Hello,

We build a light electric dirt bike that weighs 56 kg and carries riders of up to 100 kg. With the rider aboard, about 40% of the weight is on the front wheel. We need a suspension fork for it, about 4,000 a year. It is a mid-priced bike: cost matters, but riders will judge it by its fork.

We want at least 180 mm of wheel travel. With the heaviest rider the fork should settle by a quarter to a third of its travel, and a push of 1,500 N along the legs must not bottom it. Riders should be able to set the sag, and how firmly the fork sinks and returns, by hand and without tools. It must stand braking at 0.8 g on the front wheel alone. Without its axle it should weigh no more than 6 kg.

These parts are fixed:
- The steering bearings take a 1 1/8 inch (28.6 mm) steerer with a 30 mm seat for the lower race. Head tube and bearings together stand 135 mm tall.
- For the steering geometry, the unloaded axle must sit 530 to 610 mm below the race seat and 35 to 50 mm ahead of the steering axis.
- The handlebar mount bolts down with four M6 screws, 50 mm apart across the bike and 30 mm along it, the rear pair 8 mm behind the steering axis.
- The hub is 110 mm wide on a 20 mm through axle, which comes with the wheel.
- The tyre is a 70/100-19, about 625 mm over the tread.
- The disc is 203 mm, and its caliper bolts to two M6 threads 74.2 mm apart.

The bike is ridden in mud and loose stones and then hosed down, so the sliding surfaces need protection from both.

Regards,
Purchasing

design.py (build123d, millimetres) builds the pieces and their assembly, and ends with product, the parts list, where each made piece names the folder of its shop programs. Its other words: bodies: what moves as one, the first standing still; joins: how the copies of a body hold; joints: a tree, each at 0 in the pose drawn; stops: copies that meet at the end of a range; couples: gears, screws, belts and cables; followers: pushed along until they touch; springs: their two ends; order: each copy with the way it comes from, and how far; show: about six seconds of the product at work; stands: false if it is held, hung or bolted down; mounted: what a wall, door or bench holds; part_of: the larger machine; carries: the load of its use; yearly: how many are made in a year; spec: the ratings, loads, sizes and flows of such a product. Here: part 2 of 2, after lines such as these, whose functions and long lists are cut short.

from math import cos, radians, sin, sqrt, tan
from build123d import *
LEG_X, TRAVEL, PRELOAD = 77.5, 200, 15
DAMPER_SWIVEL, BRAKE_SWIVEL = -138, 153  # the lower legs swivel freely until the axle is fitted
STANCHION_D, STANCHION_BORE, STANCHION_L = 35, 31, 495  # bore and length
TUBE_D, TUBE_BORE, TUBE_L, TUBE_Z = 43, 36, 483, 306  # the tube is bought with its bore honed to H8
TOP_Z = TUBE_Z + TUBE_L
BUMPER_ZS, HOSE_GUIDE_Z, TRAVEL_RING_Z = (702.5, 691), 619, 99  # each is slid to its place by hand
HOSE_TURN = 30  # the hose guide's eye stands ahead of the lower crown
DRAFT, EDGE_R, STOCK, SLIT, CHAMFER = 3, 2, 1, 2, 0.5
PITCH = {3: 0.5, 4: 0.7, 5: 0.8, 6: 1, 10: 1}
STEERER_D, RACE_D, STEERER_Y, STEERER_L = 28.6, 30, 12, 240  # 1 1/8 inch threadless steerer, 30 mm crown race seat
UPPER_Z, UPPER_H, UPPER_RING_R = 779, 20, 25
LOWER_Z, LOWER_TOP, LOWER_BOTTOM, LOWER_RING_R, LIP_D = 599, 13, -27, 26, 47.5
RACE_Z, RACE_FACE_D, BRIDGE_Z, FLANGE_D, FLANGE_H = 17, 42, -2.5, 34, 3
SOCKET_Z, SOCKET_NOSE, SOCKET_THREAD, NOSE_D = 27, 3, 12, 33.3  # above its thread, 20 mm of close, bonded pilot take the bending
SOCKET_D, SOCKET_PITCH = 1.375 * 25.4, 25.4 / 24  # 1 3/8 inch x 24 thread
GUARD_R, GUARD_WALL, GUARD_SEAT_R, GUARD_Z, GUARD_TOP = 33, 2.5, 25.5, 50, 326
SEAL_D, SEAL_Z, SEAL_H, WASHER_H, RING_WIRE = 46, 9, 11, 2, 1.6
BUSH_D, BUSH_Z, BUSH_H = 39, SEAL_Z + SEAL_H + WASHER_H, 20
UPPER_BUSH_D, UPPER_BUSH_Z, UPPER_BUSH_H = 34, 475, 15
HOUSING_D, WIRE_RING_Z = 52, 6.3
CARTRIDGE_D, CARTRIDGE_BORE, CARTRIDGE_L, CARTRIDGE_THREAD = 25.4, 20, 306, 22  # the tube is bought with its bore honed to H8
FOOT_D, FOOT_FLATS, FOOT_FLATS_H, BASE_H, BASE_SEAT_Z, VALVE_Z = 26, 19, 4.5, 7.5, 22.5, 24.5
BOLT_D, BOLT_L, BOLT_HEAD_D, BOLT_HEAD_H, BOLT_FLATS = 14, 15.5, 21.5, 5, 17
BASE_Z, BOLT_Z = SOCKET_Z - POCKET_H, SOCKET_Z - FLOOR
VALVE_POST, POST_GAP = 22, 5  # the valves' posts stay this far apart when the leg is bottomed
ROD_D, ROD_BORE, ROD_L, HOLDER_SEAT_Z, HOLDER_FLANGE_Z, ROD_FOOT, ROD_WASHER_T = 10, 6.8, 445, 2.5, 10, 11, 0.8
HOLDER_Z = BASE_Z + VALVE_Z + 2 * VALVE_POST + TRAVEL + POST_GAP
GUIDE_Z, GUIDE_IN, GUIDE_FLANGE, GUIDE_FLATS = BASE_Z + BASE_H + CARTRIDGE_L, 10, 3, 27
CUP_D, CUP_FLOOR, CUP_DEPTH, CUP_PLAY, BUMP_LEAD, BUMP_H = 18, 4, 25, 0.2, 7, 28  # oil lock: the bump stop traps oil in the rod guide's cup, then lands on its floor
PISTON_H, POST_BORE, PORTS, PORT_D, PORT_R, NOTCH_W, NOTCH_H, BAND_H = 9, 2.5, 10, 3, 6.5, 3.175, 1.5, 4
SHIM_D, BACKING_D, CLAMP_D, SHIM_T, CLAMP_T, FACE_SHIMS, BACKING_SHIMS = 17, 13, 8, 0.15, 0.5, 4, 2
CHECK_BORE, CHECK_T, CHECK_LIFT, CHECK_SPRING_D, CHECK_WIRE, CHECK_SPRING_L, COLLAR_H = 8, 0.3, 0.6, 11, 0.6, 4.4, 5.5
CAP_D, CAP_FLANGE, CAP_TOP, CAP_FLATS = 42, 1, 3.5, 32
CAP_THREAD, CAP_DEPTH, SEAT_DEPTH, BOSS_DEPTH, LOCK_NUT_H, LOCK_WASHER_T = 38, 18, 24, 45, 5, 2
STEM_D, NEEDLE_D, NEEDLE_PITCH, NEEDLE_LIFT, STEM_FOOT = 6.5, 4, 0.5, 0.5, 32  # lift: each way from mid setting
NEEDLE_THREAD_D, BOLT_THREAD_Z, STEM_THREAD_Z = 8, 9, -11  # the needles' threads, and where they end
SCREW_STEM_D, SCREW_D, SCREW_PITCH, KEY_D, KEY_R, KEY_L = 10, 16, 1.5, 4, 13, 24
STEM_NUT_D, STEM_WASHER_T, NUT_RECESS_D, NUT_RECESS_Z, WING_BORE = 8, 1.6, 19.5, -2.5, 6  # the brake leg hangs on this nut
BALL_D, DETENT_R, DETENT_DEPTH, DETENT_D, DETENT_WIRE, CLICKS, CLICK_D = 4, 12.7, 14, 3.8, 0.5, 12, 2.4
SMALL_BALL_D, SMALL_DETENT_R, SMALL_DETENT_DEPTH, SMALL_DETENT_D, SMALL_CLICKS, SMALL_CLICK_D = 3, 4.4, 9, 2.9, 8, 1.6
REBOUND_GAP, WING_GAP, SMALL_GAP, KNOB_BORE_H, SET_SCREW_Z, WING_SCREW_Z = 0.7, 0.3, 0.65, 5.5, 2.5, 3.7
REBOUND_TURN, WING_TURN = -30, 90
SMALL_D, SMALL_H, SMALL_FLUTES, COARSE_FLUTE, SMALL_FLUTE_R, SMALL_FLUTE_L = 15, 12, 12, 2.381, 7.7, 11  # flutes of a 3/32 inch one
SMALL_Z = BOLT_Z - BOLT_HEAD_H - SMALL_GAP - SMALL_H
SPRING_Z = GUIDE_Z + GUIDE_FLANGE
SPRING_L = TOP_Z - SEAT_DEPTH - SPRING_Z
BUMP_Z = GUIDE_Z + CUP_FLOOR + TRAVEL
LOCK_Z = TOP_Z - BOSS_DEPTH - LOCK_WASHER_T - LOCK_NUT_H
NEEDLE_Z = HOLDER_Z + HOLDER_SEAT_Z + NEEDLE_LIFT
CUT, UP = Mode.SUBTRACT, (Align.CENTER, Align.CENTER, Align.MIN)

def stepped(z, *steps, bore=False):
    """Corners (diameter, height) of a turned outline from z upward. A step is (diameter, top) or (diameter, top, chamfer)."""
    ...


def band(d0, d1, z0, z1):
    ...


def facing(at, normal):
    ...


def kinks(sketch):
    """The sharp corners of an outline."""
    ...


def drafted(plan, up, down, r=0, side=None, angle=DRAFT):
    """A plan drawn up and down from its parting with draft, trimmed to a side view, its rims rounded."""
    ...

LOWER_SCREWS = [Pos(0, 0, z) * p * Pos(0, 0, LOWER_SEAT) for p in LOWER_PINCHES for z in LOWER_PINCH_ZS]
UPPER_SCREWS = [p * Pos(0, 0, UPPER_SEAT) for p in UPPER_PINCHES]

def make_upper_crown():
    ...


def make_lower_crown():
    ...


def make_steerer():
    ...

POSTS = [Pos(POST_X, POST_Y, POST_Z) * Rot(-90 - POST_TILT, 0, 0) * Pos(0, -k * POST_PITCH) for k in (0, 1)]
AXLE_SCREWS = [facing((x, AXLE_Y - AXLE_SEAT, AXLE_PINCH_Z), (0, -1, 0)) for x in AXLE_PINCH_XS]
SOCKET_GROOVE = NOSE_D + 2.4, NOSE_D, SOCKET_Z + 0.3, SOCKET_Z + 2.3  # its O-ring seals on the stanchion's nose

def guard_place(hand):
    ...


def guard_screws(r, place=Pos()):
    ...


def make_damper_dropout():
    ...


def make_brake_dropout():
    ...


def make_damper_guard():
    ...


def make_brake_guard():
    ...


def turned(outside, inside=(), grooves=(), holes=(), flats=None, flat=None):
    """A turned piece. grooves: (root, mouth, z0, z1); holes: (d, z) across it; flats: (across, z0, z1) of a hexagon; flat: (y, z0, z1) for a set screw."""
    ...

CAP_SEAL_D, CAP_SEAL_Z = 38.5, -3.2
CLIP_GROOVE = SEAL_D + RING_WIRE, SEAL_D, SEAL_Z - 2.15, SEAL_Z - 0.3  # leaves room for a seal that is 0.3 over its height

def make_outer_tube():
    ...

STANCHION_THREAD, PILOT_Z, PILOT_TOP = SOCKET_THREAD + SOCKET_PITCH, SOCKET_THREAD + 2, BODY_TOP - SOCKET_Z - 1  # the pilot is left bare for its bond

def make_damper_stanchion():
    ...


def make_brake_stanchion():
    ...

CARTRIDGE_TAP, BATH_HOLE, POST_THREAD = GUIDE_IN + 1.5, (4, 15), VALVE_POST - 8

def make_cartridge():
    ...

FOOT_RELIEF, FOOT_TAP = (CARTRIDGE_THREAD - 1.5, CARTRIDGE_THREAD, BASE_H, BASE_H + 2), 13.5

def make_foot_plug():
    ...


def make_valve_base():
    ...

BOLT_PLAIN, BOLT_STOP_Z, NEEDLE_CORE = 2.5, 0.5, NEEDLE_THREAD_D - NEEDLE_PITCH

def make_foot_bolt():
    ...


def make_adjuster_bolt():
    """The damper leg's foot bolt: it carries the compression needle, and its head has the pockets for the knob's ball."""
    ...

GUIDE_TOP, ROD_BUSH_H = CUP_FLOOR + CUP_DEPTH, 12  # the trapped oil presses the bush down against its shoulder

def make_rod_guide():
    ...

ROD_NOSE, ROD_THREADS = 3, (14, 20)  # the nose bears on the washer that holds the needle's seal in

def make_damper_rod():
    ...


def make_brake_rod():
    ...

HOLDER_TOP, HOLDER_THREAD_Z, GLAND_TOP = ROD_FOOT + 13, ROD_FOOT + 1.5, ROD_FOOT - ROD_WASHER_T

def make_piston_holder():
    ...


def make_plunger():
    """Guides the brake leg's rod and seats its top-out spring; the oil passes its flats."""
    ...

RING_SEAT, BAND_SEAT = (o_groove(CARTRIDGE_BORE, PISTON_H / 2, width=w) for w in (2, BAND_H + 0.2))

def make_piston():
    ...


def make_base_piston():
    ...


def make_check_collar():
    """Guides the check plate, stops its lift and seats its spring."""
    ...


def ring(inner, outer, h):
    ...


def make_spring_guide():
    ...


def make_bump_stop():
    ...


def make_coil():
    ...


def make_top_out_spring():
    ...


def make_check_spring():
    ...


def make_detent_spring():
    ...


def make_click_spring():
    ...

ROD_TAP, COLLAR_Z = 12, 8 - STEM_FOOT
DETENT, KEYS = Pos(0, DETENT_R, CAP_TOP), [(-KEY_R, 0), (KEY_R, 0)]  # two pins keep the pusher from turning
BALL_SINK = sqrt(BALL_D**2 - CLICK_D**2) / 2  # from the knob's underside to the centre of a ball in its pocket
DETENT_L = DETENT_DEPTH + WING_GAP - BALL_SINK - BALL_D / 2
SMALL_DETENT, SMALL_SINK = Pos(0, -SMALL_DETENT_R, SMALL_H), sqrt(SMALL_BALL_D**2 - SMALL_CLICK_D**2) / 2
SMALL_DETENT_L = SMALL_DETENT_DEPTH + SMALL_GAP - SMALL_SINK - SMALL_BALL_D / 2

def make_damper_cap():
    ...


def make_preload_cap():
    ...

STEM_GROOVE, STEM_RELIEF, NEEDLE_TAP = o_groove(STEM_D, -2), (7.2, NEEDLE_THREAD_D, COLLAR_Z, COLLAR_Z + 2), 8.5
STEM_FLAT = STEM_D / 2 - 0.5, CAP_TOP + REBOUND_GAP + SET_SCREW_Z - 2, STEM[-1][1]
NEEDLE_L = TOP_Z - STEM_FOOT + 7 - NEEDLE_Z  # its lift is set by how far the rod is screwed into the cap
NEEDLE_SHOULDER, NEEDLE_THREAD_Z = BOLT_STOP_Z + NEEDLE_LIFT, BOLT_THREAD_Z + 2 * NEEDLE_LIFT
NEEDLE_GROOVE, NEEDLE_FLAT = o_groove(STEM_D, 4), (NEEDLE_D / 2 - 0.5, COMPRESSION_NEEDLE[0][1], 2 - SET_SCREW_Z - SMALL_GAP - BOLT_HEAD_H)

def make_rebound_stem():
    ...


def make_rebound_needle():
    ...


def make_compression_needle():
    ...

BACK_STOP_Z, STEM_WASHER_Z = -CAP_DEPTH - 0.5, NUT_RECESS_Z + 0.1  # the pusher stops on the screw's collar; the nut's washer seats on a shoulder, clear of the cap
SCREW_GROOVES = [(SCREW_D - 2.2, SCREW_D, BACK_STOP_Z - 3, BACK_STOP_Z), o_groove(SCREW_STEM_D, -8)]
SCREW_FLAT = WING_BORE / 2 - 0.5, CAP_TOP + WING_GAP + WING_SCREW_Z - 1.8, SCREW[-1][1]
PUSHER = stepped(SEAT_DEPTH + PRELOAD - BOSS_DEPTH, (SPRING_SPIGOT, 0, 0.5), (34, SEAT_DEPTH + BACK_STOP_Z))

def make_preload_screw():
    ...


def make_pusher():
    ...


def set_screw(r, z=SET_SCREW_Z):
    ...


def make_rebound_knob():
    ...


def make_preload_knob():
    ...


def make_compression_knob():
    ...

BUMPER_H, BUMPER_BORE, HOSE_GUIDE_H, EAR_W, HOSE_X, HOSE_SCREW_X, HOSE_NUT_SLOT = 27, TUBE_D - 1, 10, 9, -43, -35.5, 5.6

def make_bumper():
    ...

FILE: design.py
def hose_guide_moulding():
    with BuildSketch() as plan:
        Circle(TUBE_D / 2 + 3)
        with Locations((HOSE_X / 2, 0)):
            Rectangle(-HOSE_X, EAR_W)
        with Locations((HOSE_X, 0)):
            Circle(5.5)
        fillet(kinks(plan), 1)
        with Locations((HOSE_SCREW_X, EAR_W / 2)), GridLocations(HOSE_NUT_SLOT + 2, 1, 2, 1):  # two ribs hold the nut
            RectangleRounded(2, 4.8, 0.5)
    with BuildPart() as p:
        add(drafted(plan.sketch, HOSE_GUIDE_H / 2, HOSE_GUIDE_H / 2, angle=1))
        Hole(TUBE_D / 2)
        with Locations((HOSE_X, 0)):
            Hole(3.25)  # the 5 mm brake hose slides through as the leg works
            Box(-1.2 * HOSE_X, SLIT, HOSE_GUIDE_H, mode=CUT)
    return p.part


def make_hose_guide():
    with BuildPart() as p:
        add(hose_guide_moulding())
        with Locations(facing((HOSE_SCREW_X, 0, 0), (0, 1, 0))):
            Hole(1.7, EAR_W)
    return p.part


# ---- Bought parts
def screw(d, length, head_d=0, head_h=0, dome=False):
    """Socket screw: cap head, button head, or a set screw if it has none."""
    head = [(head_d, 0), (head_d, head_h * (0.2 if dome else 0.9)), *[(head_d * 0.8, head_h * 0.65)] * dome, (head_d * (0.45 if dome else 0.9), head_h)]
    with BuildPart() as p:
        add(turned([(0.8 * d, -length), (d, 0.12 * d - length), (d, 0), *head * (head_h > 0)]))
        with BuildSketch(Plane.XY.offset(head_h)):
            RegularPolygon(d * (0.41 if head_h and not dome else 0.27), 6, major_radius=False)
        extrude(amount=-0.5 * d, mode=CUT)
    return p.part


def nut(d, flats, h):
    return turned(stepped(0, (flats * 1.155, h, flats * 0.075)), [(d, 0), (d, h)], flats=(flats, 0, h))


def make_hose_guide_nut():
    with BuildPart() as p:
        add(nut(3, 5.5, 2.4))
        add(turned([(5.2, 2.4), (4.4, 4)], [(3, 2.4), (3, 4)]))
    return p.part


def o_ring(bore, cord=1.5):
    return Solid.make_torus((bore + cord) / 2, cord / 2)


def wire_ring(d):
    return Solid.make_torus(d / 2, RING_WIRE / 2, major_angle=345)


SEAL_OUT, BUSH_OVER = SEAL_D + 0.3, 0.06  # seals and wrapped bushes are sold oversize for their seats


def make_oil_seal():
    lip = STANCHION_D - 0.4
    return turned([(SEAL_OUT, 0), (SEAL_OUT, SEAL_H)], [(37, 0), (lip, 1.5), (36.5, 3.5), (lip, 8), (36.5, 10), (39, 10), (39, 5), (42.5, 5), (42.5, SEAL_H)])


def make_wiper():
    lip = STANCHION_D - 0.4
    return turned([(37.5, -7.5), (40, -7), (40, -3.8), (49.5, -3), (50.5, -2), (50.5, 0), (SEAL_OUT, 0), (SEAL_OUT, 6)], [(lip, -7.5), (lip, -6), (38, -2), (41, 0), (41, 6)])


def split_ring(inner, outer, h):
    with BuildPart() as p:
        revolve(band(inner, outer, 0, h), Axis.Z, 355)
    return p.part


# ---- Places
DAMPER, BRAKE = Pos(-LEG_X, 0), Pos(LEG_X, 0)
DAMPER_LOW, BRAKE_LOW = DAMPER * Rot(0, 0, DAMPER_SWIVEL), BRAKE * Rot(0, 0, BRAKE_SWIVEL)
DAMPER_TOP, BRAKE_TOP = DAMPER * Pos(0, 0, TOP_Z), BRAKE * Pos(0, 0, TOP_Z)
REBOUND = DAMPER_TOP * Pos(0, 0, CAP_TOP + REBOUND_GAP) * Rot(0, 0, REBOUND_TURN)
WING = BRAKE_TOP * Pos(0, 0, CAP_TOP + WING_GAP) * Rot(0, 0, WING_TURN)
SMALL, HOSE_GUIDE = DAMPER * Pos(0, 0, SMALL_Z), BRAKE * Pos(0, 0, HOSE_GUIDE_Z) * Rot(0, 0, HOSE_TURN)
GUARDS = DAMPER_LOW * guard_place(1), BRAKE_LOW * guard_place(-1)
PISTON_Z = CLAMP_T + (BACKING_SHIMS + FACE_SHIMS) * SHIM_T
CHECK_Z = PISTON_Z + PISTON_H
VALVE_H, VALVE_NUT_H = CHECK_Z + COLLAR_H, 5.2
VALVES = [DAMPER * Pos(0, 0, z) for z in (BASE_Z + VALVE_Z, HOLDER_Z - VALVE_H)]  # base valve, moving piston
BALLS = [(x, DETENT_R, TOP_Z + CAP_TOP + gap - BALL_SINK) for x, gap in ((-LEG_X, REBOUND_GAP), (LEG_X, WING_GAP))]
SMALL_BALL = SMALL * SMALL_DETENT * Pos(0, 0, SMALL_GAP - SMALL_SINK)
SMALL_SPRING = SMALL * SMALL_DETENT * Pos(0, 0, -SMALL_DETENT_DEPTH)


def legs(z):
    return [leg * Pos(0, 0, z) for leg in (DAMPER, BRAKE)]


def copies(piece, places, z=0):
    return [place * Pos(0, 0, z) * piece for place in places]


if __name__ == "__main__":
    assembly = Compound(children=[
        Pos(0, 0, LOWER_Z) * make_lower_crown(),  # Lower crown-1
        Pos(0, 0, UPPER_Z) * make_upper_crown(),  # Upper crown-1
        Pos(0, STEERER_Y, LOWER_Z + BRIDGE_Z) * make_steerer(),  # Steerer-1
        *copies(screw(6, 40, 10, 6), [Pos(0, 0, LOWER_Z) * p for p in LOWER_SCREWS]),  # Lower pinch screw
        *copies(screw(5, 20, 8.5, 5), [Pos(0, 0, UPPER_Z) * p for p in UPPER_SCREWS]),  # Upper pinch screw
        *copies(make_outer_tube(), legs(TUBE_Z)),  # Outer tube
        *copies(wire_ring(HOUSING_D), [p * Rot(0, 0, 100) for p in legs(TUBE_Z + WIRE_RING_Z)]),  # Wire ring
        *copies(make_bumper(), [DAMPER * Pos(0, 0, BUMPER_ZS[0]), BRAKE * Pos(0, 0, BUMPER_ZS[1])]),  # Bumper
        HOSE_GUIDE * make_hose_guide(),  # Hose guide-1
        HOSE_GUIDE * facing((HOSE_SCREW_X, -EAR_W / 2, 0), (0, -1, 0)) * screw(3, 14, 5.5, 3),  # Hose guide screw-1
        HOSE_GUIDE * facing((HOSE_SCREW_X, EAR_W / 2, 0), (0, 1, 0)) * make_hose_guide_nut(),  # Hose guide nut-1
        *copies(make_wiper(), legs(TUBE_Z)),  # Wiper
        *copies(o_ring(39.8), legs(TUBE_Z - 5.6)),  # Wiper spring
        *copies(wire_ring(SEAL_D), legs(TUBE_Z + CLIP_GROOVE[2] + RING_WIRE / 2)),  # Seal clip
        *copies(make_oil_seal(), legs(TUBE_Z + SEAL_Z)),  # Oil seal
        *copies(ring(36, 45, WASHER_H), legs(TUBE_Z + SEAL_Z + SEAL_H)),  # Backing washer
        *copies(ring(STANCHION_D + 0.04 + BUSH_OVER, BUSH_D + BUSH_OVER, BUSH_H), legs(TUBE_Z + BUSH_Z)),  # Lower bush
        *copies(split_ring(UPPER_BUSH_D, TUBE_BORE - 0.05, UPPER_BUSH_H), legs(SOCKET_Z + UPPER_BUSH_Z)),  # Upper bush
        DAMPER_LOW * Pos(0, 0, SOCKET_Z) * make_damper_stanchion(),  # Damper stanchion-1
        BRAKE_LOW * Pos(0, 0, SOCKET_Z) * make_brake_stanchion(),  # Brake stanchion-1
        *copies(o_ring(33), legs(SOCKET_GROOVE[2] + 1)),  # Socket O-ring
        BRAKE * Pos(0, 0, TRAVEL_RING_Z) * o_ring(34.5, 3),  # Travel ring-1
        DAMPER_LOW * make_damper_dropout(),  # Damper dropout-1
        BRAKE_LOW * make_brake_dropout(),  # Brake dropout-1
        *copies(screw(6, 25, 10, 6), [leg * p for leg in (DAMPER_LOW, BRAKE_LOW) for p in AXLE_SCREWS]),  # Axle pinch screw
        GUARDS[0] * make_damper_guard(),  # Damper guard-1
        GUARDS[1] * make_brake_guard(),  # Brake guard-1
        *copies(screw(4, 8, 7.6, 2.2, True), [p for place in GUARDS for p in guard_screws(GUARD_SEAT_R + 3, place)]),  # Guard screw
        DAMPER_LOW * Pos(0, 0, BASE_Z) * make_valve_base(),  # Valve base-1
        BRAKE_LOW * Pos(0, 0, BASE_Z) * make_foot_plug(),  # Foot plug-1

        DAMPER * Pos(0, 0, BOLT_Z) * make_adjuster_bolt(),  # Adjuster bolt-1
        BRAKE * Pos(0, 0, BOLT_Z) * make_foot_bolt(),  # Foot bolt-1
        *copies(o_ring(BOLT_D), legs(BOLT_Z + 1)),  # Base O-ring
        *copies(make_cartridge(), legs(BASE_Z + BASE_H)),  # Cartridge

        *copies(make_rod_guide(), legs(GUIDE_Z)),  # Rod guide
        *copies(ring(ROD_D + 0.03 + BUSH_OVER, ROD_D + 2 + BUSH_OVER, ROD_BUSH_H), legs(GUIDE_Z + CUP_FLOOR - ROD_BUSH_H)),  # Rod bush
        DAMPER * Pos(0, 0, HOLDER_Z + ROD_FOOT) * make_damper_rod(),  # Damper rod-1
        BRAKE * Pos(0, 0, HOLDER_Z + ROD_FOOT) * make_brake_rod(),  # Brake rod-1
        DAMPER * Pos(0, 0, HOLDER_Z) * make_piston_holder(),  # Piston holder-1
        BRAKE * Pos(0, 0, HOLDER_Z) * make_plunger(),  # Plunger-1
        DAMPER * Pos(0, 0, HOLDER_Z + GLAND_TOP) * ring(4.3, 9, ROD_WASHER_T),  # Rod washer-1
        DAMPER * Pos(0, 0, HOLDER_Z + GLAND_TOP - 1) * o_ring(NEEDLE_D),  # Needle seal-1
        *copies(make_top_out_spring(), legs(HOLDER_Z + HOLDER_FLANGE_Z)),  # Top-out spring
        *copies(ring(6, CLAMP_D, CLAMP_T), VALVES),  # Clamp washer
        *copies(ring(6, BACKING_D, BACKING_SHIMS * SHIM_T), VALVES, CLAMP_T),  # Backing shims
        *copies(ring(6, SHIM_D, FACE_SHIMS * SHIM_T), VALVES, CLAMP_T + BACKING_SHIMS * SHIM_T),  # Face shims
        VALVES[0] * Pos(0, 0, PISTON_Z) * make_base_piston(),  # Base piston-1
        VALVES[0] * Pos(0, 0, PISTON_Z + PISTON_H / 2) * o_ring(17.5),  # Piston ring-1
        VALVES[1] * Pos(0, 0, PISTON_Z) * make_piston(),  # Piston-1
        VALVES[1] * Pos(0, 0, PISTON_Z + (PISTON_H - BAND_H) / 2) * split_ring(BAND_SEAT[0], CARTRIDGE_BORE - 0.03, BAND_H),  # Piston band-1
        *copies(ring(CHECK_BORE, SHIM_D, CHECK_T), VALVES, CHECK_Z),  # Check plate
        *copies(make_check_spring(), VALVES, CHECK_Z + CHECK_T),  # Check spring
        *copies(make_check_collar(), VALVES, CHECK_Z),  # Check collar
        *copies(nut(6, 10, VALVE_NUT_H), [VALVES[0] * Pos(0, 0, VALVE_H), VALVES[1] * Pos(0, 0, -VALVE_NUT_H)]),  # Valve nut
        *copies(make_bump_stop(), legs(BUMP_Z)),  # Bump stop
        *copies(make_spring_guide(), legs(BUMP_Z + BUMP_H)),  # Spring guide
        *copies(ring(10.5, 20, LOCK_WASHER_T), legs(LOCK_Z - LOCK_WASHER_T)),  # Guide washer
        *copies(nut(10, 16, LOCK_NUT_H), legs(LOCK_Z)),  # Lock nut
        *copies(ring(10.5, 20, LOCK_WASHER_T), legs(LOCK_Z + LOCK_NUT_H)),  # Lock washer
        *copies(make_coil(), legs(SPRING_Z)),  # Coil
        DAMPER_TOP * make_damper_cap(),  # Damper cap-1
        BRAKE_TOP * make_preload_cap(),  # Preload cap-1
        *copies(o_ring(36), legs(TOP_Z + CAP_SEAL_Z)),  # Cap O-ring
        DAMPER_TOP * Rot(0, 0, REBOUND_TURN) * make_rebound_stem(),  # Rebound stem-1
        DAMPER * Pos(0, 0, NEEDLE_Z) * make_rebound_needle(),  # Rebound needle-1
        DAMPER * Pos(0, 0, BOLT_Z) * make_compression_needle(),  # Compression needle-1
        *copies(o_ring(4), [DAMPER_TOP * Pos(0, 0, STEM_GROOVE[2] + 1), DAMPER * Pos(0, 0, BOLT_Z + NEEDLE_GROOVE[2] + 1)]),  # Needle O-ring
        REBOUND * make_rebound_knob(),  # Rebound knob-1
        REBOUND * set_screw(STEM_FLAT[0] + 12) * screw(3, 12),  # Long set screw-1
        SMALL * make_compression_knob(),  # Compression knob-1
        SMALL_BALL * Solid.make_sphere(SMALL_BALL_D / 2),  # Click ball-1
        SMALL_SPRING * make_click_spring(),  # Click spring-1
        BRAKE_TOP * Rot(0, 0, WING_TURN) * make_preload_screw(),  # Preload screw-1
        BRAKE_TOP * Pos(0, 0, SCREW_GROOVES[1][2] + 1) * o_ring(7.5),  # Preload O-ring-1
        BRAKE_TOP * Pos(0, 0, STEM_WASHER_Z) * ring(8.4, 16, STEM_WASHER_T),  # Stem washer-1
        BRAKE_TOP * Pos(0, 0, STEM_WASHER_Z + STEM_WASHER_T) * nut(STEM_NUT_D, 13, 4),  # Stem nut-1
        BRAKE_TOP * Pos(0, 0, -SEAT_DEPTH) * make_pusher(),  # Pusher-1
        *copies(turned(stepped(0, (KEY_D, KEY_L))), [BRAKE_TOP * Pos(at) for at in KEYS], -SEAT_DEPTH),  # Key pin
        WING * make_preload_knob(),  # Preload knob-1
        *copies(screw(3, 4), [SMALL * set_screw(NEEDLE_FLAT[0] + 4, SMALL_H - SET_SCREW_Z), WING * set_screw(SCREW_FLAT[0] + 4, WING_SCREW_Z)]),  # Set screw
        *copies(Solid.make_sphere(BALL_D / 2), [Pos(b) for b in BALLS]),  # Detent ball
        *copies(make_detent_spring(), [Pos(b) for b in BALLS], -BALL_D / 2 - DETENT_L),  # Detent spring
    ])


def made(name, material, finish, *threads, **more):
    return {name: {"folder": name.lower().replace(" ", "_").replace("-", "_"), "material": material, "finish": finish, "threads": list(threads), **more}}


def bought(name, what, finish="zinc steel", **more):
    return {name: {"bought": what, "finish": finish, **more}}


def male(d, pitch, z0, z1, male=True):
    return {"male": male, "d": d, "pitch": pitch, "from": [0, 0, z0], "to": [0, 0, z1]}


def female(*thread):
    return male(*thread, False)


def names(*pieces, n=1):
    return [f"{piece}-{k}" for piece in pieces for k in (n if isinstance(n, (tuple, range)) else [n])]


def put(way, travel, *pieces, n=1):
    """Steps of assembly, one a piece, all from the same side."""
    return [{"put": [piece] if piece[0] == "@" else names(piece, n=n), "from": list(way), "travel": travel} for piece in pieces]


def screwed(piece, places, first=1, travel=45):
    return [step for k, p in enumerate(places, first) for step in put(p.z_axis.direction, travel, piece, n=k)]


def group(name, base, n, *steps):
    return [{"group": name, "steps": [{"put": names(base, n=n)}, *[step for some in steps for step in some]]}]


ABOVE, BELOW = (0, 0, 1), (0, 0, -1)


def valve_order(way, n, piston, seal):
    stack = [*put(way, 30, "Clamp washer", "Backing shims", "Face shims", n=n), *put(way, 30, piston), *put(way, 30, "Check plate", "Check spring", "Check collar", n=n)]
    return stack[::way[2]] + put(way, 30, "Valve nut", n=n) + put(way, 30, seal)


def leg_order(n):
    # In the shop the outer tube goes on first, and bush, seal, clip and wiper are driven into it one by one; here they wait in place
    # Each cap is screwed on its rod and locked, with the coil pulled down, before it is screwed into its tube; here that is one move
    # Before its cap goes on, each leg takes 180 ml of SAE 7.5 oil, which covers the oil lock's cup and the stanchion's hole; the oil is not drawn
    damper, kind = n == 1, "Damper" if n == 1 else "Brake"
    rod, guide, cartridge, bolt, cap = (f"{name} {n}" for name in ("rod", "guide", "cartridge", "bolt", "cap"))
    if damper:
        steps = group(rod, "Piston holder", 1, put(ABOVE, 20, "Needle seal", "Rod washer", "Damper rod"), valve_order(BELOW, 2, "Piston", "Piston band"), put(ABOVE, 480, "Top-out spring"))
        steps += group("base", "Valve base", 1, valve_order(ABOVE, 1, "Base piston", "Piston ring"))
        steps += group("needle", "Compression needle", 1, put(BELOW, 20, "Needle O-ring", n=2))
        steps += group(bolt, "Adjuster bolt", 1, put(ABOVE, 20, "Base O-ring"), put(ABOVE, 30, "@needle"))
        steps += group("knob", "Compression knob", 1, put(ABOVE, 15, "Click spring", "Click ball"))
        steps += group("stem", "Rebound stem", 1, put(ABOVE, 20, "Needle O-ring"), put(BELOW, 15, "Rebound needle"))
        steps += group(cap, "Damper cap", 1, put(BELOW, 50, "Cap O-ring"), put(BELOW, 60, "@stem"))
    else:
        steps = group(rod, "Plunger", 1, put(ABOVE, 20, "Brake rod"), put(ABOVE, 480, "Top-out spring", n=2))
        steps += group(bolt, "Foot bolt", 1, put(ABOVE, 20, "Base O-ring", n=2))
        steps += group("pusher", "Pusher", 1, put(ABOVE, 10, "Key pin", n=(1, 2)))
        steps += group("screw", "Preload screw", 1, put(ABOVE, 20, "Preload O-ring"), put(BELOW, 50, "@pusher"))
        steps += group(cap, "Preload cap", 1, put(BELOW, 25, "Cap O-ring", n=2), put(BELOW, 35, "@screw"), put(ABOVE, 15, "Stem washer", "Stem nut"))
    return [
        *steps,
        *group(guide, "Rod guide", n, put(ABOVE, 40, "Rod bush", n=n)),
        *group(cartridge, "Cartridge", n, put(BELOW, 45, "@base" if damper else "Foot plug"), put(ABOVE, 75, "@" + rod), put(ABOVE, 440, "@" + guide), put(ABOVE, 220, "Bump stop", n=n)),
        *group(f"leg {n}", kind + " dropout", 1,
               put(ABOVE, 40, "Socket O-ring", n=n), put(ABOVE, 40, kind + " stanchion"), put(ABOVE, 440, "Travel ring") * (not damper),
               put(ABOVE, 240, "Wiper spring", "Wiper", "Seal clip", "Oil seal", "Backing washer", "Lower bush", "Upper bush", n=n),
               put(ABOVE, 520, "@" + cartridge), put(BELOW, 50, "@" + bolt),
               (put(BELOW, 20, "@knob") + screwed("Set screw", [SMALL * set_screw(0)], 1, 6)) * damper,
               put(ABOVE, 460, "Outer tube", "Wire ring", "Spring guide", "Guide washer", "Lock nut", "Lock washer", "Coil", n=n),
               put(ABOVE, 520, "@" + cap), put(ABOVE, 20, "Detent spring", "Detent ball", n=n),
               put(ABOVE, 15, "Rebound knob" if damper else "Preload knob"),
               screwed("Long set screw", [REBOUND * set_screw(0)], 1, 20) if damper else screwed("Set screw", [WING * set_screw(0)], 2, 15),
               screwed("Axle pinch screw", [(DAMPER_LOW if damper else BRAKE_LOW) * p for p in AXLE_SCREWS], 2 * n - 1, 30)),
    ]


def lower_leg(n):
    return names("Upper bush", "Socket O-ring", "Base O-ring", "Cartridge", "Rod guide", "Rod bush", n=n) + names("Axle pinch screw", n=(2 * n - 1, 2 * n)) + names("Guard screw", n=range(3 * n - 2, 3 * n + 1))


def joint(name, kind, x, span, on="frame", y=0, z=TOP_Z, **more):
    return {"name": name, "type": kind, "on": on, "moves": name, "at": [x, y, z], "axis": [0, 0, 1], "range": span, **more}


def stop(name, at, *between):
    return {"joint": name, "at": at, "between": list(between)}


AL, AL7, STEEL, BRASS, NBR = "aluminium 6061-T6", "aluminium 7075-T6", "alloy steel 42CrMo4", "brass C360", "rubber NBR"
BLACK, GOLD, RED, BRIGHT = "#1c1c1e anodised aluminium", "#f2a81d anodised aluminium", "#d01f28 anodised aluminium", "stainless steel"
TURNS, PRELOAD_TURNS = 360 * NEEDLE_LIFT / NEEDLE_PITCH, 360 * PRELOAD / SCREW_PITCH
FOOT_THREADS = female(BOLT_D, 1, 0, FOOT_TAP), male(CARTRIDGE_THREAD, 1, BASE_H + 2, BASE_H + GUIDE_IN)
BOLT_MALE, ROD_END = male(BOLT_D, 1, BOLT_PLAIN, BOLT_L), female(ROD_D, 1, HOLDER_THREAD_Z, HOLDER_TOP)
SOCKET_TAP, CAP_MALE = female(SOCKET_D, SOCKET_PITCH, SOCKET_Z + SOCKET_NOSE, SOCKET_Z + SOCKET_THREAD), male(CAP_THREAD, 1, -CAP_DEPTH, -7.5)
ROD_FEMALE = female(ROD_D, 1, -BOSS_DEPTH, ROD_TAP - BOSS_DEPTH)
SOCKET_MALE = male(SOCKET_D, SOCKET_PITCH, SOCKET_NOSE, STANCHION_THREAD)
ROD_MALES = male(ROD_D, 1, ROD_NOSE, ROD_THREADS[0]), male(ROD_D, 1, ROD_L - ROD_THREADS[1], ROD_L)
CHECKS = [(n, name, on, valve.position.Z + CHECK_Z + CHECK_T) for n, name, on, valve in zip((1, 2), ("base check", "piston check"), ("damper leg", "frame"), VALVES)]

product = {
    "name": "Inverted dual-crown suspension fork",
    "yearly": 4000,
    "part_of": "electric dirt bike", "stands": False, "mounted": ["Steerer-1"],
    "pieces": {
        # Crowns and dropouts are solution treated, quenched and aged to T6 as part of their forging step, before any machining
        **made("Lower crown", AL, BLACK), **made("Upper crown", AL, BLACK), **made("Steerer", AL7, "#0c0c0e anodised aluminium"),
        **made("Outer tube", AL, GOLD, female(CAP_THREAD, 1, TUBE_L - 22, TUBE_L - 6.5)),
        **made("Damper stanchion", AL7, "#242321 anodised aluminium", SOCKET_MALE),  # hard-anodised, as the brake leg's rod
        **made("Brake stanchion", STEEL, "#101012 chrome", SOCKET_MALE),  # bought quenched and tempered to 30 HRC; hard chrome under a black top layer
        **made("Damper dropout", AL, BLACK, SOCKET_TAP), **made("Brake dropout", AL7, BLACK, SOCKET_TAP),  # 7075 for the pierced arm of the upper post
        **made("Damper guard", "PP", "black plastic"), **made("Brake guard", "PP", "black plastic"),
        **made("Bumper", "rubber EPDM", "black rubber"), **made("Hose guide", "PA6", "black plastic"),
        **made("Valve base", AL7, "aluminium", *FOOT_THREADS, male(6, 1, VALVE_Z + POST_THREAD, VALVE_Z + VALVE_POST)),
        **made("Foot plug", AL7, "aluminium", *FOOT_THREADS), **made("Foot bolt", AL7, BLACK, BOLT_MALE),
        **made("Adjuster bolt", AL7, BLACK, BOLT_MALE, female(NEEDLE_THREAD_D, NEEDLE_PITCH, BOLT_THREAD_Z, BOLT_L)),
        **made("Cartridge", AL, "aluminium", female(CARTRIDGE_THREAD, 1, 0, CARTRIDGE_TAP), female(CARTRIDGE_THREAD, 1, CARTRIDGE_L - CARTRIDGE_TAP, CARTRIDGE_L)),
        **made("Rod guide", AL, "aluminium", male(CARTRIDGE_THREAD, 1, -GUIDE_IN, -2)),
        **made("Damper rod", STEEL, "steel", *ROD_MALES), **made("Brake rod", AL7, "#55565a anodised aluminium", *ROD_MALES),
        **made("Piston holder", AL7, "aluminium", male(6, 1, -VALVE_POST, -POST_THREAD), ROD_END), **made("Plunger", BRASS, "brass", ROD_END),
        **made("Piston", BRASS, "brass"), **made("Base piston", BRASS, "brass"), **made("Check collar", BRASS, "brass"), **made("Check spring", "stainless steel 304", BRIGHT),
        **made("Coil", "spring steel", "steel"), **made("Top-out spring", "spring steel", "steel"),  # the coils are of chrome-silicon wire, shot-peened and preset
        **made("Detent spring", "stainless steel 304", BRIGHT), **made("Click spring", "stainless steel 304", BRIGHT),
        **made("Spring guide", "acetal (POM)", "white plastic"), **made("Bump stop", "acetal (POM)", "white plastic"),
        **made("Damper cap", AL, BLACK, CAP_MALE, ROD_FEMALE, female(NEEDLE_THREAD_D, NEEDLE_PITCH, COLLAR_Z + NEEDLE_LIFT, STEM_THREAD_Z)),
        **made("Preload cap", AL, BLACK, CAP_MALE),
        **made("Rebound stem", BRASS, "brass", male(NEEDLE_THREAD_D, NEEDLE_PITCH, COLLAR_Z + 2, -13), female(NEEDLE_D, PITCH[4], -STEM_FOOT, NEEDLE_TAP - STEM_FOOT)),
        **made("Rebound needle", "stainless steel 303", BRIGHT, male(NEEDLE_D, PITCH[4], NEEDLE_L - 9, NEEDLE_L)),
        **made("Compression needle", BRASS, "brass", male(NEEDLE_THREAD_D, NEEDLE_PITCH, NEEDLE_THREAD_Z, BOLT_L)),
        **made("Preload screw", "stainless steel 303", BRIGHT, male(SCREW_D, SCREW_PITCH, -BOSS_DEPTH, BACK_STOP_Z - 3), ROD_FEMALE, male(STEM_NUT_D, 1, STEM_WASHER_Z + 1.5, CAP_TOP)),  # the lead thread is left-handed, as the pusher's
        **made("Pusher", AL, "aluminium", female(SCREW_D, SCREW_PITCH, PUSHER[0][1], PUSHER[-1][1])),
        **made("Rebound knob", AL, RED), **made("Compression knob", AL, RED), **made("Preload knob", AL, BLACK),
        **bought("Lower pinch screw", "ISO4762 M6x40", BRIGHT), **bought("Upper pinch screw", "ISO4762 M5x20", BRIGHT),
        **bought("Axle pinch screw", "ISO4762 M6x25", "blackened steel"), **bought("Guard screw", "ISO7380 M4x8", BRIGHT),

        **bought("Hose guide screw", "ISO4762 M3x14", BRIGHT), **bought("Hose guide nut", "ISO10511 M3", BRIGHT),
        **bought("Long set screw", "ISO4026 M3x12", BRIGHT), **bought("Set screw", "ISO4026 M3x4", BRIGHT),
        **bought("Valve nut", "ISO4032 M6"), **bought("Lock nut", "ISO4035 M10x1"), **bought("Lock washer", "ISO7089 M10"), **bought("Guide washer", "ISO7089 M10"),
        **bought("Stem nut", "ISO4035 M8x1"), **bought("Stem washer", "ISO7089 M8"), **bought("Rod washer", "ISO7089 M4"),
        **bought("Key pin", "ISO2338 4x24"), **bought("Detent ball", "BALL 4", BRIGHT), **bought("Click ball", "BALL 3", BRIGHT),
        **bought("Wire ring", "round wire snap ring 52 x 1.6", BRIGHT, material="stainless spring steel 301", flexible=True),
        **bought("Seal clip", "round wire snap ring 46 x 1.6", BRIGHT, material="stainless spring steel 301", flexible=True),
        **bought("Wiper", "fork dust wiper 35 x 46 with garter spring", "#1f5c4c rubber", material=NBR),
        **bought("Wiper spring", "fork dust wiper 35 x 46 with garter spring", BRIGHT, material="stainless spring steel 301", flexible=True),

        **bought("Oil seal", "fork oil seal 35 x 46 x 11", "black rubber", material=NBR),
        **bought("Backing washer", "support washer 36 x 45 x 2", material="steel DC01"),
        **bought("Lower bush", "PTFE-lined wrapped bush 35 x 39 x 20", "bronze", material="phosphor bronze"),
        **bought("Upper bush", "split fork slide bush, steel-backed, PTFE-faced, 34 x 36 x 15", "dark grey paint", material="steel DC01", flexible=True),
        **bought("Piston band", "split piston band, bronze-filled PTFE, 17.6 x 20 x 4", "dark grey plastic", material="PTFE", flexible=True),
        **bought("Rod bush", "PTFE-lined wrapped bush 10 x 12 x 12", "bronze", material="phosphor bronze"),
        **{name: {"bought": f"{count} valve shim{'s' * (count > 1)} {bore} x {d} x {t}", "finish": "steel", "material": "spring steel"}
           for name, count, bore, d, t in [("Clamp washer", 1, 6, CLAMP_D, CLAMP_T), ("Backing shims", BACKING_SHIMS, 6, BACKING_D, SHIM_T), ("Face shims", FACE_SHIMS, 6, SHIM_D, SHIM_T), ("Check plate", 1, CHECK_BORE, SHIM_D, CHECK_T)]},
        **{name: {"bought": "ORING " + size, "finish": "black rubber", "material": NBR}
           for name, size in [("Travel ring", "34.5x3"), ("Socket O-ring", "33x1.5"), ("Base O-ring", "14x1.5"), ("Piston ring", "17.5x1.5"), ("Cap O-ring", "36x1.5"), ("Needle O-ring", "4x1.5"), ("Needle seal", "4x1.5"), ("Preload O-ring", "7.5x1.5")]},
    },
    "bodies": {
        "frame": ["Lower crown-1"],
        "damper leg": lower_leg(1) + names("Damper stanchion", "Damper dropout", "Damper guard", "Valve base", "Adjuster bolt", "Clamp washer", "Backing shims", "Face shims", "Base piston", "Piston ring", "Check spring", "Check collar", "Valve nut"),
        "brake leg": lower_leg(2) + names("Brake stanchion", "Brake dropout", "Brake guard", "Foot plug", "Foot bolt", "Travel ring"),
        "rebound": names("Rebound stem", "Rebound needle", "Needle O-ring", "Rebound knob", "Long set screw"),
        "compression": names("Compression needle", "Compression knob", "Set screw", "Click spring") + ["Needle O-ring-2"],
        "preload": names("Preload screw", "Preload O-ring", "Stem washer", "Stem nut", "Preload knob", "Plunger", "Brake rod") + names("Set screw", "Top-out spring", "Bump stop", "Spring guide", "Guide washer", "Lock nut", "Lock washer", n=2),
        "pusher": names("Pusher") + names("Key pin", n=(1, 2)),
        "rebound click": ["Detent ball-1"], "preload click": ["Detent ball-2"], "compression click": ["Click ball-1"],
        "base check": ["Check plate-1"], "piston check": ["Check plate-2"],
    },
    "joins": [
        ["Steerer-1", "Lower crown-1", "press"], ["Upper crown-1", "Steerer-1", "clamp"], ["Hose guide-1", "Outer tube-2", "clamp"],
        # Glue is retaining compound or thread locker on a screwed joint. Foot bolts, guard screws and set screws take a removable grade that is not listed
        ["Damper stanchion-1", "Damper dropout-1", "glue"], ["Brake stanchion-1", "Brake dropout-1", "glue"], ["Rebound needle-1", "Rebound stem-1", "glue"],
        ["Cartridge-1", "Valve base-1", "glue"], ["Cartridge-2", "Foot plug-1", "glue"], ["Valve nut-1", "Valve base-1", "glue"], ["Valve nut-2", "Piston holder-1", "glue"],
        ["Damper rod-1", "Piston holder-1", "glue"], ["Brake rod-1", "Plunger-1", "glue"], ["Stem nut-1", "Preload screw-1", "glue"], *[[*names("Rod guide", "Cartridge", n=n), "glue"] for n in (1, 2)],
        # Bumpers and the travel ring are stretched on, and can be slid by hand
        ["Key pin-1", "Pusher-1", "press"], ["Key pin-2", "Pusher-1", "press"], ["Travel ring-1", "Brake stanchion-1", "press"],
        *[[crown, f"Outer tube-{n}", "clamp"] for crown in ("Lower crown-1", "Upper crown-1") for n in (1, 2)],
        *[[*names(a, b, n=n), "press"] for n in (1, 2) for a, b in [("Lower bush", "Outer tube"), ("Oil seal", "Outer tube"), ("Wiper", "Outer tube"), ("Bumper", "Outer tube"), ("Rod bush", "Rod guide")]],
        ["Bump stop-1", "Damper rod-1", "press"], ["Bump stop-2", "Brake rod-1", "press"],
    ],
    "joints": [  # The fork's through axle goes in with the wheel, makes both legs slide as one and stops their swivel
        *[joint(name, "turn-slide", x, [0, TRAVEL], z=TUBE_Z) for name, x in (("damper leg", -LEG_X), ("brake leg", LEG_X))],
        joint("rebound", "screw", -LEG_X, [-TURNS, TURNS], pitch=NEEDLE_PITCH, holds_by=["Detent ball-1", "Rebound knob-1"]),
        joint("compression", "screw", -LEG_X, [-TURNS, TURNS], "damper leg", z=BOLT_Z, pitch=NEEDLE_PITCH, holds_by=["Click ball-1", "Adjuster bolt-1"]),
        joint("preload", "hinge", LEG_X, [-PRELOAD_TURNS, 0], holds_by=["Detent ball-2", "Preload knob-1"]),
        joint("pusher", "slide", LEG_X, [-PRELOAD, 0]),
        joint("rebound click", "slide", -LEG_X, [-1, 0.6], y=DETENT_R), joint("preload click", "slide", LEG_X, [-0.5, 0.1], y=DETENT_R),
        joint("compression click", "slide", -LEG_X, [-0.8, 0.6], "compression", y=-SMALL_DETENT_R, z=SMALL_BALL.position.Z),
        *[joint(name, "slide", -LEG_X, [0, CHECK_LIFT], on, z=z, holds_by="load") for n, name, on, z in CHECKS],
    ],
    "stops": [  # The top-out spring gives 5 mm more
        *[stop(leg + ".slide", at, *names(piece, "Rod guide", n=n)) for n, leg in ((1, "damper leg"), (2, "brake leg")) for at, piece in ((0, "Top-out spring"), (TRAVEL, "Bump stop"))],
        stop("rebound", -TURNS, "Rebound needle-1", "Piston holder-1"), stop("rebound", TURNS, "Rebound stem-1", "Damper cap-1"),
        stop("compression", -TURNS, "Compression needle-1", "Adjuster bolt-1"), stop("compression", TURNS, "Compression needle-1", "Valve base-1"),
        stop("preload", 0, "Pusher-1", "Preload screw-1"), stop("preload", -PRELOAD_TURNS, "Pusher-1", "Lock washer-2"),
        *[stop(name, at, f"Check plate-{n}", piece) for n, name, on, z in CHECKS for at, piece in ((0, ("Base piston-1", "Piston-1")[n - 1]), (CHECK_LIFT, f"Check collar-{n}"))],
    ],
    "couples": [{"follows": "pusher", "drive": "preload", "ratio": SCREW_PITCH / 360, "left": True, "between": ["Pusher-1", "Preload screw-1"]}],
    "followers": [{"joint": name + " click", "between": pair, "toward": 1}
                  for name, *pair in [("rebound", "Detent ball-1", "Rebound knob-1"), ("preload", "Detent ball-2", "Preload knob-1"), ("compression", "Click ball-1", "Adjuster bolt-1")]],
    "springs": [
        *[{"copy": f"Coil-{n}", "from": [leg, [x, 0, SPRING_Z]], "to": [seat, [x, 0, SPRING_Z + SPRING_L]]} for n, leg, seat, x in ((1, "damper leg", "frame", -LEG_X), (2, "brake leg", "pusher", LEG_X))],
        *[{"copy": f"Detent spring-{n}", "from": ["frame", [x, y, z - BALL_D / 2 - DETENT_L]], "to": [ball, [x, y, z - BALL_D / 2]]} for n, ball, (x, y, z) in zip((1, 2), ("rebound click", "preload click"), BALLS)],
        {"copy": "Click spring-1", "from": ["compression", list(SMALL_SPRING.position)], "to": ["compression click", list(SMALL_SPRING.position + Vector(0, 0, SMALL_DETENT_L))]},
        *[{"copy": f"Check spring-{n}", "from": [name, [-LEG_X, 0, z]], "to": [on, [-LEG_X, 0, z + CHECK_SPRING_L]]} for n, name, on, z in CHECKS],
    ],
    "order": [
        *leg_order(1), *leg_order(2),
        {"put": ["Lower crown-1"]}, *put(BELOW, 250, "Steerer", "@leg 1", "@leg 2"), *screwed("Lower pinch screw", LOWER_SCREWS),
        *put(ABOVE, 200, "Hose guide"), *put(HOSE_GUIDE.y_axis.direction, 10, "Hose guide nut"), *put(-HOSE_GUIDE.y_axis.direction, 15, "Hose guide screw"),
        *put(ABOVE, 140, "Bumper", n=(1, 2)), *put(ABOVE, 75, "Upper crown"), *screwed("Upper pinch screw", UPPER_SCREWS, 1, 25),
        *[step for n, name, place in zip((1, 4), ("Damper guard", "Brake guard"), GUARDS)
          for step in screwed(name, guard_screws(0, place)[1:2]) + screwed("Guard screw", guard_screws(0, place), n, 15)],
    ],
    "show": [
        {"move": {"damper leg.turn": -DAMPER_SWIVEL, "brake leg.turn": -BRAKE_SWIVEL}, "seconds": 1.2},
        {"move": {"damper leg.slide": TRAVEL, "brake leg.slide": TRAVEL}, "seconds": 1},
        {"move": {"damper leg.slide": 0, "brake leg.slide": 0}, "seconds": 1.5},
        {"move": {"rebound": -180, "compression": 180, "preload": -360}, "seconds": 1.2},
        {"move": {"damper leg.slide": TRAVEL / 2, "brake leg.slide": TRAVEL / 2}, "seconds": 0.6},
        {"move": {"damper leg.slide": 0, "brake leg.slide": 0}, "seconds": 1},
    ],
    "carries": [{"on": ["Damper dropout-1", "Brake dropout-1"], "newtons": 1500, "way": [0, 0, 1]}],
    "spec": {
        "size": [None, None, 837], "grams": 5660, "mates": [["Brake dropout-1", "holes 74.2"]],  # dry, without the axle
        "loads": [  # braking at 0.8 g: 600 N at each end of the axle, and 4000 N from the caliper on its two posts
            *[{"on": dropout, "newtons": 600, "way": [0, 1, 0]} for dropout in ("Damper dropout-1", "Brake dropout-1")],
            *[{"on": "Brake dropout-1", "newtons": 2000, "at": list((BRAKE_LOW * p).position), "way": list((BRAKE_LOW * Rot(15, 0, 0)).z_axis.direction)} for p in POSTS],
        ],
        "work": [{"drive": "preload", "by": "finger", "out": "pusher", "travel": PRELOAD, "newtons": 115}],  # with the fork unloaded
    },
}
